**Background**

Wards, laboratories and farm stores need a disposable 10 ml syringe for drawing, measuring and giving liquids. Users fit a needle, filter or hose, fill it, empty it with one hand and throw it away. We mould plastics and rubber in a cleanroom. Our tools open along one line only, without side slides, and assembly has no hand work.

**Goals**

- Reads to 10 ml in 0.5 ml steps at least 2 mm apart. Error is within 4% from half full upward and 0.2 ml below that.
- When full, finger grip to thumb face is at most 80 mm.
- The needle's centreline lies at most 5 mm above the syringe's underside, for shallow injections.
- The plunger starts below 25 N and slides dry of liquid below 12 N.
- It travels at least 10% past 10 ml, then meets a stop worth three times the sliding force there.
- It doesn't roll on a tray tilted by 10 degrees.
- Mass is at most 10 g.
- Factory cost is at most 4 euro cents, before packing and sterilising.

**Constraints**

- 50 million a year.
- ISO 7886-1: holds 300 kPa, and 88 kPa of vacuum; keeps back at most 0.10 ml; leaves at least 12.5 mm between finger grip and thumb rest when empty.
- ISO 80369-7 slip fitting: male cone, 3.925 to 4.027 mm across its end, 6% taper, at least 7.5 mm long.
- Contents must be visible. It meets water, aqueous drugs and ethanol wipes.
- Sterilised once in its pack with ethylene oxide. Stored at -20 to 50 °C, used at 5 to 40 °C, and survives a 1 m drop.

## Design

**How wide for ten millilitres**

The bore sets the spacing of the lines, the reach of the hand and the thumb's load. A 13 mm bore needs a 75 mm scale. With the 17 mm that the thumb stands behind the finger grip when empty, the reach becomes 92 mm, which is too long. A 19 mm bore has a 35 mm scale, and its half-millilitre lines are only 1.8 mm apart.

I take 15.8 mm, near the middle of what the two limits allow. Its area is 196 mm², so 10 ml takes 51.0 mm and the lines stand 2.55 mm apart.

At 300 kPa the liquid pushes back with 0.3 × 196 = 59 N. With about 5 N of friction when full, I design for 65 N on the thumb and the same on the fingers. The worst pull is 88 kPa of vacuum plus friction, about 25 N.

**Two pieces or three**

A plunger with its seal moulded on would save a piece. But a barrel drawn off a core needs draft, so the bore grows by 0.36 mm along the scale. A solid plastic head that just fits the narrow end would have a gap of 0.18 mm all round at the 10 ml line. A thin plastic lip could follow the bore, but may take a set in storage. I pay for a third piece, a rubber stopper, and save elsewhere: no spring, valve, fastener or glue.

**The draft that the seal can bear**

The tube has 0.2 degrees of draft inside and out, with an even 0.9 mm wall. The bore is 15.62 mm at zero, 15.98 mm at 10 ml and 16.10 mm at the rear stop. Half a degree would release more easily, but would make the bore 16.56 mm at the stop, where a stopper at its lower limit of 16.55 mm wouldn't touch. The price of the small draft is a polished core.

The stopper's two ribs are 16.7 mm across when free: 6.9% over the bore at zero and 4.5% at 10 ml. The front rib seals and gives the reading edge. The rear rib, 2.8 mm behind, backs it up and keeps the stopper square. A film of silicone oil lets them slide.

**A needle close to the skin**

A central tip would put the needle 8.7 mm above the tube's underside. I move the tip 5.5 mm off the axis, opposite the scale. The needle is then 3.2 mm above the tube's underside at the front, and 4.2 mm above the level of the finger flange.

The barrel's end is a cone leaning 25 degrees from square, and the stopper's nose has the same cone, so they nest when empty. What stays behind is mostly in the tip's passage, which is 1.9 mm wide at its end and opens inward with draft.

**Barrel: one clear moulding**

Polycarbonate is clearer, but dearer, and the barrel takes about 4 g of plastic. Polystyrene is cheap, but too brittle for the drop. Medical polypropylene serves the cost aim and is clear enough to read through.

Pressure asks little of the tube: 0.3 × 8.1 / 0.9 = 2.7 MPa. The end cone is 1 mm thick; even as a flat disc clamped at its rim it would see 0.75 × 0.3 × (7.8 / 1)² = 14 MPa. The 0.9 mm is there for stiffness in the fingers, and so that the melt can run the 78 mm from flange to shoulder.

The barrel is injection moulded along its axis and parted at the flange, so no line crosses the bore or the fitting's cone. Two gates sit on the flange's flats, away from the fingers.

The flange is 25.8 mm across and 1.5 mm thick. If each finger carries 32.5 N at the ledge's outer edge, 3.9 mm from the tube, the root sees about 19 MPa over its 18 mm width. The two flats, 19.4 mm apart, stop it rolling. The thumb disc is 18.4 mm across, so it doesn't lift the flange off them.

The 21 lines are hot-stamped in black foil after moulding, 0.05 mm deep. Moulded grooves would lie across the tool's draw. Lines alone would have to be counted, and a miscount means a wrong dose, so the same die stamps numerals from 1 to 10, 2.5 mm high, beside the lines of the whole millilitres.

**A stop that comes off the core**

A separate retaining ring would cost a piece and a step. Instead a bead inside the mouth catches the rear rib. It narrows the bore to 15.6 mm, so the plastic stretches by about 3% as the core leaves. Its ramp is 1.7 mm long toward the mouth, to let the stopper in, and 0.5 mm long on the other side, to hold it.

**Plunger: stiff without bulk**

A solid 15 mm rod would sink as it cools and weigh far too much. A cross of 1 mm ribs has the same outline. Near the thumb it has about 25 mm², so 65 N gives 2.6 MPa. Such thin ribs would twist aside first, at about 360 × (1 / 7.5)² = 6.4 MPa. The neck is slimmest, at about 15.5 mm²; even the whole 65 N would give only 4.2 MPa there.

It is injection moulded in medical polypropylene, in a tool split lengthwise. One pair of ribs lies in the parting; the other pair and the discs have 0.6 degrees of draft. The gate is on the front face of the head, where the stopper hides it.

The head is two discs of 11 mm, one under each sealing rib, so the rubber is squeezed between disc and bore. A 15.2 mm backing disc pushes on the stopper's rear face. It clears the bead by 0.2 mm all round, because a rigid disc wide enough to catch there would bind in the narrow end of the bore.

**Stopper: held by its own lip**

The stopper is compression moulded in latex-free synthetic polyisoprene and parted at its rear edge, so flash keeps off the ribs. The model still lists natural rubber; that entry must change before release. Its 8.4 mm lip stretches by 31% over the head and closes round the neck. The head is 3.9 mm long and the socket 3.3 mm, so there is no end float to upset a reading.

**Assembly**

No component is bought in, only foil and oil. Stamp the barrel, then oil its bore and the stopper. Push the stopper over the plunger's head until the lip closes. Push both through the flared mouth and over the bead, and leave the nose just short of the end, so that it doesn't stick there. Leak-test samples, pack and sterilise. Each joining move is a straight push, so machines can do it without hands. The cavities and lines for 50 million a year are still to be worked out.

**Check against the brief**

- Lines at least 2 mm apart: met, 2.55 mm.
- Accuracy: to be tested, as stamping must hold its zero within 0.5 mm. The draft makes the 5 ml line hold 4.94 ml, 1.1% low, or 2.0% low with the bore at its lower limit.
- Reach: met, 68.4 mm of at most 80.
- Needle height: met, 4.2 mm at worst, under the 5 mm limit.
- Starting and sliding force: to be tested. I estimate 12 N and 8 N.
- Extra travel: met, 14.6 mm or 29%, for 10% asked.
- Strength of the stop: to be tested. I estimate 14 N on meeting the bead and 21 N to pass it, against 4 to 5 N of sliding. A hard pull will free the plunger.
- Tilted tray: met once it lies on a flat. Balanced about halfway along the barrel, it has some 3 mm of support each side at 9 mm height, good for about 18 degrees.
- Mass: met, about 8 g of at most 10.
- Cost: not costed. Three pieces, polypropylene and tools without slides serve it. Material, machine time and tooling must be added up against the 4 cents before tools are ordered.
- 300 kPa and vacuum: the wall is met, at 14 MPa against a yield of about 25 MPa, and it would take some 0.3 MPa of outside pressure to buckle the tube; the seal, and the lip's hold on the head at 25 N, are to be tested.
- Liquid kept back: met, about 0.05 ml of at most 0.10, with 0.04 in the passage.
- Free plunger when empty: met, 14.6 mm for 12.5 asked.
- Slip fitting: met at nominal, 3.976 mm with more than 7.5 mm of clean cone. The band is only ±0.051 mm, so every cavity is lapped to a gauge.
- Visible contents: met by clear polypropylene.
- Liquids: met for water and ethanol wipes, which polypropylene and polyisoprene both stand; to be tested with drugs.
- Sterilising, storage, use at 5 to 40 °C and the 1 m drop: to be tested, the drop also at -20 °C, where polypropylene is least tough.

Some trade-offs remain. With the barrel upright, a little air stays in the cone above the off-centre passage, so the user must tilt the tip side up by more than 25 degrees to clear it. That stays open: the buyer must be asked whether this can be left to users. If not, the barrel's end and the stopper's nose need a shape that leads air to the passage. The small draft leaves little margin in release, and the barrel's straightness must be gauged on first shots. The model's scale still lacks its unit. ISO 7886-1 wants it on the barrel, so "ml" must be added to the stamping die before release.

design.py (build123d, millimetres) builds the pieces and their assembly, and ends with product, the parts list, where each made piece names the folder of its shop programs. Its other words: bodies: what moves as one, the first standing still; joins: how the copies of a body hold; joints: a tree, each at 0 in the pose drawn; holds_by: the pair that keeps a setting, or hand, or load; stops: copies that meet at the end of a range; order: each copy with the way it comes from, and how far; show: about six seconds of the product at work; stands: false if it is held, hung or bolted down; yearly: how many are made in a year; spec: the ratings, loads, sizes and flows of such a product; tolerances: datums, sizes and fits that matter, by piece.

FILE: design.py
from math import pi, radians, sin, tan

from build123d import *


# Barrel: along X, from the zero line toward the mouth; the scale faces +Z
BORE = 15.8  # at the middle of the scale
WALL = 0.9
TUBE_DRAFT = 0.2  # inside and outside, off polished steel; more would spoil the seal and the even scale
BARREL_L = 76.5
CONE_ANGLE = 25  # the barrel's end and the stopper's nose
END_WALL = 1.1  # along the axis
APEX_R = 0.6  # the cone's blunt end
SHOULDER = 1.3  # ahead of the zero line
SHOULDER_FILLET = 0.8
BORE_FILLET = 0.4
FLANGE_D, FLANGE_FLATS, FLANGE_T = 25.8, 19.4, 1.5
FLANGE_CORNER = 5
FLANGE_COVE, RIM_FILLET = 1, 0.4
MOUTH_D, FLARE_D, FLARE_L = 16.3, 17, 1.5  # they lead the stopper in
BEAD_AT = 69
BEAD_H, BEAD_STOP, BEAD_LEAD, BEAD_FILLET = 0.25, 0.5, 1.7, 0.4  # stops the rear rib; as high as strips off the core
LUER_MIN, LUER_MAX, LUER_TAPER, LUER_L = 3.925, 4.027, 0.06, 7.5  # male Luer slip in semi-rigid plastic, ISO 80369-7, at its end
TIP_END = 13.5  # ahead of the zero line
TIP_OFFSET = 5.5  # eccentric, opposite the scale
TIP_FILLET, TIP_COVE = 0.3, 1  # the root lies behind the cone
PASSAGE_D = 1.9
CAPACITY_ML, STEP_ML = 10, 0.5
TICK_R, TICK_DEPTH, TICK_ARC = 0.4, 0.05, 40  # black lines, sunk by a hot-foil die after moulding
NUMERAL_SIZE, NUMERAL_AT = 3.5, 38  # font size, and degrees round from the scale's middle, clear of the long lines; same die

# Stopper: along X, from the reading edge of its front rib
SEAL_D = 16.7  # free size, 7% over the bore at the zero line and 4% at the bead
SEAL_FILLET, SEAL_TOPPED = 0.6, 0.03  # each crest is topped to a narrow land
NOSE_R = 2  # its blunt end
SEAL_PITCH = 2.8
STOPPER_D, STOPPER_L = 14.3, 5.8
LIP_D, LIP_LEAD, SOCKET_FILLET = 8.4, 0.9, 0.3
LIP_PRESS, ROOF_PRESS = 0.2, 0.4  # the head is longer than its socket, so it has no end float
SOFT_FILLET = 0.5

# Plunger: along X, from the face that backs the stopper
HEAD_D, HEAD_L, HEAD_T, HEAD_LEAD = 11, 3.9, 1.3, 0.6  # two discs, one under each sealing rib
NECK_L = 1.9
BACKING_D, BACKING_T = 15.2, 1.2  # clears bore and bead
EDGE_FILLET = 0.2
STEM_W, STEM_END_W, STEM_TAPER_L = 15, 13.6, 35
RIB_T, ROOT_FILLET = 1, 0.3
PLUNGER_L = 86.6
THUMB_D, THUMB_T, THUMB_FILLET = 18.4, 1.3, 0.5
DRAFT = 0.6
DISC_STOCK = 0.1  # the draft trims it off

DRAWN, TURNED = 3.1, 12

R_BORE = BORE / 2
R_BARREL = R_BORE + WALL
LUER_D = (LUER_MIN + LUER_MAX) / 2
SLOPE = tan(radians(CONE_ANGLE))
MM_PER_ML = 1000 / (pi * R_BORE**2)
SCALE_L = CAPACITY_ML * MM_PER_ML
AXIS_Z = FLANGE_FLATS / 2
THUMB_X = DRAWN + STOPPER_L + PLUNGER_L
HOME = -DRAWN
FULL = HOME + SCALE_L


def on_cone(r, ahead=0):
    """The point at radius r on the cone that meets the bore at x = -ahead."""
    return (r - R_BORE) * SLOPE - ahead, r


def on_bore(x):
    return x, R_BORE + (x - SCALE_L / 2) * tan(radians(TUBE_DRAFT))


def on_tube(x):
    return x, on_bore(x)[1] + WALL


def on_tip(length):
    """The point on the Luer cone at that length from its end, about the tip's own axis."""
    return length - TIP_END, (LUER_D + LUER_TAPER * length) / 2


def rib_peak():
    """The stopper's front rib, before it is rounded."""
    return on_cone(SEAL_D / 2 + SEAL_TOPPED - SEAL_FILLET + SEAL_FILLET / sin(radians(CONE_ANGLE)))


def corners(sketch, *points):
    return [sketch.vertices().sort_by_distance(p)[0] for p in points]


def make_chamber():
    """The room inside the barrel: bore, bead, flare and the passage through the tip."""
    crest = (BEAD_AT + BEAD_STOP, on_bore(BEAD_AT)[1] - BEAD_H)
    with BuildPart() as chamber:
        with BuildSketch() as section:
            Polygon((on_cone(APEX_R)[0], 0), (BARREL_L, 0), (BARREL_L, FLARE_D / 2), (BARREL_L - FLARE_L, MOUTH_D / 2),
                    on_bore(crest[0] + BEAD_LEAD), crest, on_bore(BEAD_AT), on_cone(on_bore(0)[1]), on_cone(APEX_R), align=None)
            fillet(corners(section, on_bore(0)), BORE_FILLET)
            fillet(corners(section, crest), BEAD_FILLET)
        revolve(axis=Axis.X)
        with BuildSketch(Plane.YZ.offset(-TIP_END)), Locations((0, -TIP_OFFSET)):
            Circle(PASSAGE_D / 2)
        extrude(amount=TIP_END, taper=-DRAFT)
    return chamber.part


def make_plain_barrel():
    """The barrel as it leaves the mould, with a smooth tube."""
    chamber = make_chamber()
    with BuildPart() as barrel:
        # End cone, tube and finger flange
        with BuildSketch() as tube:
            root = on_tube(BARREL_L - FLANGE_T)
            Polygon((on_cone(APEX_R, END_WALL)[0], 0), (BARREL_L, 0), (BARREL_L, FLANGE_D), (root[0], FLANGE_D), root, on_tube(-SHOULDER),
                    (-SHOULDER, R_BORE - (SHOULDER - END_WALL) / SLOPE), on_cone(APEX_R, END_WALL), align=None)
            fillet(corners(tube, on_tube(-SHOULDER)), SHOULDER_FILLET)
            fillet(corners(tube, root), FLANGE_COVE)
        revolve(axis=Axis.X)
        # The flange's outline, with two flats against rolling
        with BuildSketch(Plane.YZ) as flange:
            Circle(FLANGE_D / 2)
            Rectangle(2 * FLANGE_D, FLANGE_FLATS, mode=Mode.INTERSECT)
            fillet(flange.vertices().filter_by(lambda v: abs(v.Y) > R_BORE), FLANGE_CORNER)
        extrude(amount=2 * BARREL_L, both=True, mode=Mode.INTERSECT)
        fillet(barrel.edges(Select.NEW).filter_by(Axis.X, reverse=True), RIM_FILLET)
        # Luer tip
        with BuildSketch(Plane.XY.offset(-TIP_OFFSET)) as tip:
            Polygon((-TIP_END, 0), (0, 0), on_tip(TIP_END), on_tip(0), align=None)
            fillet(corners(tip, on_tip(0)), TIP_FILLET)
        revolve(axis=Axis((0, 0, -TIP_OFFSET), (1, 0, 0)))
        fillet(barrel.edges(Select.NEW), TIP_COVE)
        add(chamber, mode=Mode.SUBTRACT)
    return barrel.part


def make_numerals():
    """Cutters for the numerals at the whole millilitres; they read upright with the tip up."""
    with BuildPart() as numerals:
        with BuildSketch(Plane.XY.rotated((-NUMERAL_AT, 0, 0))):
            for ml in range(1, CAPACITY_ML + 1):
                with Locations((ml * MM_PER_ML, 0)):
                    Text(str(ml), NUMERAL_SIZE, align=(Align.CENTER, Align.CENTER), rotation=90)
        extrude(amount=R_BARREL + 1)
        # Keep only what lies outside the floor of the stamping
        with BuildSketch():
            Polygon((0, 0), (BARREL_L, 0), (BARREL_L, on_tube(BARREL_L)[1] - TICK_DEPTH), (0, on_tube(0)[1] - TICK_DEPTH), align=None)
        revolve(axis=Axis.X, mode=Mode.SUBTRACT)
    return numerals.part


def make_barrel():
    plain, numerals = make_plain_barrel(), make_numerals()
    with BuildPart() as barrel:
        add(plain)
        # Graduation: long lines at the whole millilitres, short ones at the halves
        for first, count, arc in ((0, CAPACITY_ML + 1, TICK_ARC), (STEP_ML, CAPACITY_ML, TICK_ARC / 2)):
            with BuildSketch(Plane.XZ.rotated((TICK_ARC / 2, 0, 0))):
                with Locations([on_tube((first + i) * MM_PER_ML) for i in range(count)]), Locations((0, TICK_R - TICK_DEPTH)):
                    Circle(TICK_R)
            revolve(axis=-Axis.X, revolution_arc=arc, mode=Mode.SUBTRACT)
        add(numerals, mode=Mode.SUBTRACT)
    return barrel.part


def make_stopper():
    r_body, r_head, r_lip = STOPPER_D / 2, HEAD_D / 2, LIP_D / 2
    front = rib_peak()
    rear = (front[0] + SEAL_PITCH, front[1])
    flank = (front[1] - r_body) * SLOPE
    lip = STOPPER_L - NECK_L - LIP_PRESS
    roof = STOPPER_L - NECK_L - HEAD_L + ROOF_PRESS
    with BuildPart() as stopper:
        with BuildSketch() as section:
            # Nose, two sealing ribs and skirt
            Polygon((on_cone(NOSE_R)[0], 0), (STOPPER_L, 0), (STOPPER_L, r_body),
                    (rear[0] + flank, r_body), rear, (rear[0] - flank, r_body),
                    (front[0] + flank, r_body), front, on_cone(NOSE_R), align=None)
            fillet(corners(section, front, rear), SEAL_FILLET)
            fillet(section.vertices().filter_by(lambda v: abs(v.Y - r_body) < 0.01 and v.X < STOPPER_L), SOFT_FILLET)
            Rectangle(2 * SEAL_D, SEAL_D, mode=Mode.INTERSECT)
            # Socket for the plunger's head: a flat roof that the head backs, and a lip with a lead-in
            Polygon((roof, 0), (STOPPER_L, 0), (STOPPER_L, r_lip + LIP_LEAD), (STOPPER_L - LIP_LEAD, r_lip), (lip, r_lip),
                    (lip, r_head), (roof + HEAD_LEAD, r_head), (roof, r_head - HEAD_LEAD), align=None, mode=Mode.SUBTRACT)
            fillet(corners(section, (lip, r_lip), (lip, r_head)), SOCKET_FILLET)
        revolve(axis=Axis.X)
    return stopper.part


def make_disc(x, diameter, thickness, rounding, lead=0):
    """A disc across the stem from x onward; its faces lean in from the parting at z = 0."""
    with BuildPart() as disc:
        with BuildSketch() as section, Locations((x + thickness / 2, diameter / 4)):
            Rectangle(thickness + DISC_STOCK, diameter / 2)
            if lead:
                chamfer(corners(section, (x, diameter / 2)), lead)
            fillet(section.vertices().group_by(Axis.Y)[-1], rounding)
        revolve(axis=Axis.X)
        with BuildSketch(), Locations((x + thickness / 2, 0)):
            Rectangle(thickness, 2 * diameter)
        extrude(amount=diameter, both=True, taper=DRAFT, mode=Mode.INTERSECT)
    return disc.part


def make_plunger():
    discs = [make_disc(-NECK_L - HEAD_L, HEAD_D, HEAD_T, EDGE_FILLET, lead=HEAD_LEAD),
             make_disc(-NECK_L - HEAD_T, HEAD_D, HEAD_T, EDGE_FILLET),
             make_disc(0, BACKING_D, BACKING_T, EDGE_FILLET),
             make_disc(PLUNGER_L - THUMB_T, THUMB_D, THUMB_T, THUMB_FILLET)]
    start, step, end = HEAD_T / 2 - NECK_L - HEAD_L, BACKING_T / 2, PLUNGER_L - THUMB_T / 2
    edge = RIB_T / 2 - STEM_W * tan(radians(DRAFT))
    with BuildPart() as plunger:
        # Cross of ribs; the upright pair has draft
        with BuildSketch(Plane.YZ.offset(start)) as cross:
            Rectangle(2 * STEM_W, RIB_T)
            Polygon((RIB_T / 2, 0), (edge, STEM_W), (-edge, STEM_W), (-RIB_T / 2, 0), (-edge, -STEM_W), (edge, -STEM_W), align=None)
            fillet(cross.vertices().sort_by_distance((0, 0))[:4], ROOT_FILLET)
        extrude(amount=end - start)
        # Their outline: neck, stem, and the taper toward the thumb
        with BuildSketch():
            Polygon((start, 0), (end, 0), (end, STEM_END_W / 2), (end - STEM_TAPER_L, STEM_W / 2),
                    (step, STEM_W / 2), (step, LIP_D / 2), (start, LIP_D / 2), align=None)
        revolve(axis=Axis.X, mode=Mode.INTERSECT)
        add(discs)
    return plunger.part


if __name__ == "__main__":
    barrel, stopper, plunger = make_barrel(), make_stopper(), make_plunger()
    assembly = Compound(children=[
        Location((0, 0, AXIS_Z)) * barrel,  # Barrel-1
        Location((DRAWN, 0, AXIS_Z)) * stopper,  # Stopper-1
        Location((DRAWN + STOPPER_L, 0, AXIS_Z), (TURNED, 0, 0)) * plunger,  # Plunger-1
    ])

SEAL = ["Stopper-1", "Barrel-1"]
CLOSE, LUER_BAND, SEAL_BAND = [-0.07, 0.07], [LUER_MIN - LUER_D, LUER_MAX - LUER_D], [-0.15, 0.15]
AT_BEAD = HOME + BEAD_AT - rib_peak()[0] - SEAL_PITCH
ON_BARREL = [BARREL_L / 2, -R_BARREL, AXIS_Z]
THUMB_BACK = [THUMB_X, 0, AXIS_Z]
THUMB_RIM = [THUMB_X - THUMB_T / 2, THUMB_D / 2, AXIS_Z]


def plunger_act(name, at, by, curve):
    return {"act": f"syringe plunger: {name}", "joint": "stroke.slide", "from": curve[0][0], "to": curve[-1][0],
            "grip": "Plunger-1", "at": at, "hold": "Barrel-1", "by": [SEAL, "film of silicone oil", *by], "curve": curve, "source": "worked"}


def luer_act(name, curve):
    return {"act": f"luer slip: {name}", "mate": "luer female", "from": curve[0][0], "to": curve[-1][0],
            "grip": "Barrel-1", "at": ON_BARREL, "by": ["wedging of the cones"], "curve": curve, "source": "usual values"}


product = {
    "name": "Disposable 10 ml syringe, eccentric Luer slip tip",
    "yearly": 50_000_000,
    "pieces": {
        "Barrel": {"folder": "barrel", "material": "PP medical", "finish": "clear"},
        "Plunger": {"folder": "plunger", "material": "PP medical", "finish": "translucent white plastic"},
        "Stopper": {"folder": "stopper", "material": "rubber NR", "finish": "black rubber"},
    },
    "bodies": {"barrel": ["Barrel-1"], "piston": ["Plunger-1", "Stopper-1"]},
    "joins": [["Stopper-1", "Plunger-1", "snap"]],
    # A hard pull takes the ribs over the bead and frees the plunger; the range ends at the bead
    "joints": [{"name": "stroke", "type": "turn-slide", "on": "barrel", "moves": "piston", "at": [DRAWN, 0, AXIS_Z],
                "axis": [1, 0, 0], "range": {"slide": [HOME, AT_BEAD]}, "holds_by": SEAL}],
    "stops": [{"joint": "stroke.slide", "at": HOME, "between": SEAL}, {"joint": "stroke.slide", "at": AT_BEAD, "between": SEAL}],
    # Bore and stopper get a film of silicone oil first
    "order": [{"put": ["Barrel-1"]},
              {"group": "piston", "steps": [{"put": ["Plunger-1"]}, {"put": ["Stopper-1"], "from": [-1, 0, 0], "travel": 10}]},
              {"put": ["@piston"], "from": [1, 0, 0], "travel": BARREL_L + 5}],
    "show": [{"move": {"stroke.slide": HOME}, "seconds": 0.6}, {"move": {"stroke.slide": FULL}, "seconds": 2.4},
             {"move": {"stroke.slide": HOME}, "seconds": 2.4}, {"move": {"stroke.slide": 0}, "seconds": 0.6}],
    "stands": False,
    "tolerances": {
        "Barrel": {"datums": [[BARREL_L, R_BARREL + 2, 0], [*on_bore(SCALE_L), 0]],
                   "features": [{"at": [*on_bore(SCALE_L / 2), 0], "size": CLOSE, "ra": 0.2},
                                # The standard's band holds along the whole cone; each cavity is lapped to the Luer gauge
                                {"at": [*on_tip(LUER_L / 2), -TIP_OFFSET], "size": LUER_BAND, "ra": 0.4}]},
        "Plunger": {"features": [{"at": [-NECK_L - HEAD_T / 2, 0, HEAD_D / 2], "size": CLOSE}]},
        "Stopper": {"features": [{"at": [rib_peak()[0] + i * SEAL_PITCH, SEAL_D / 2, 0], "size": SEAL_BAND} for i in range(2)]},
    },
    "spec": {
        "size": [TIP_END + THUMB_X, FLANGE_D, FLANGE_FLATS], "grams": 8,
        "mates": [["Barrel-1", "luer male"]],
        "wetted": ["Barrel-1", "Stopper-1"], "meets": ["water", "ethanol"], "range_c": [5, 40], "bar": 3,
        "use": "held, indoor", "celsius": [-20, 50], "drop_mm": 1000,
        "loads": [{"in": "Barrel-1", "bar": 3}, {"on": "Plunger-1", "newtons": 65, "way": [-1, 0, 0], "at": THUMB_BACK}],
        "flows": [{"of": "water", "bar": 3, "in": [0.5 - TIP_END, 0, AXIS_Z - TIP_OFFSET], "out": [-1.5, 0, AXIS_Z], "bore": 1.2}],
        "acts": [
            {"act": "lift", "mate": "bench", "from": 0, "to": 50, "grip": "Barrel-1", "at": ON_BARREL, "by": ["weight"],
             "curve": [[0, 0.08], [50, 0.08]], "source": "worked"},
            luer_act("push the hub on", [[0, 0], [4.6, 0.5], [5.3, 27]]),
            plunger_act("free the stopper", THUMB_BACK, [], [[0, 0], [-0.3, 12], [-1, 8], [HOME, 8]]),
            plunger_act("draw 10 ml", THUMB_RIM, ["suction"], [[HOME, 0], [HOME + 0.3, 10], [HOME + 1, 9], [FULL, 6]]),
            plunger_act("pull back to the bead", THUMB_RIM, [], [[FULL, 5], [AT_BEAD - 0.6, 4], [AT_BEAD, 14]]),
            plunger_act("clear the air", THUMB_BACK, [], [[AT_BEAD, 0], [AT_BEAD - 0.3, 5], [AT_BEAD - 1, 4], [FULL, 5]]),
            plunger_act("deliver", THUMB_BACK, ["back pressure"],
                        [[FULL, 0], [FULL - 0.3, 8], [FULL - 1, 7], [HOME + 0.3, 10], [HOME, 15]]),
            luer_act("pull the hub off", [[5.3, 24], [4.6, 0.5], [0, 0]]),
        ],
    },
}
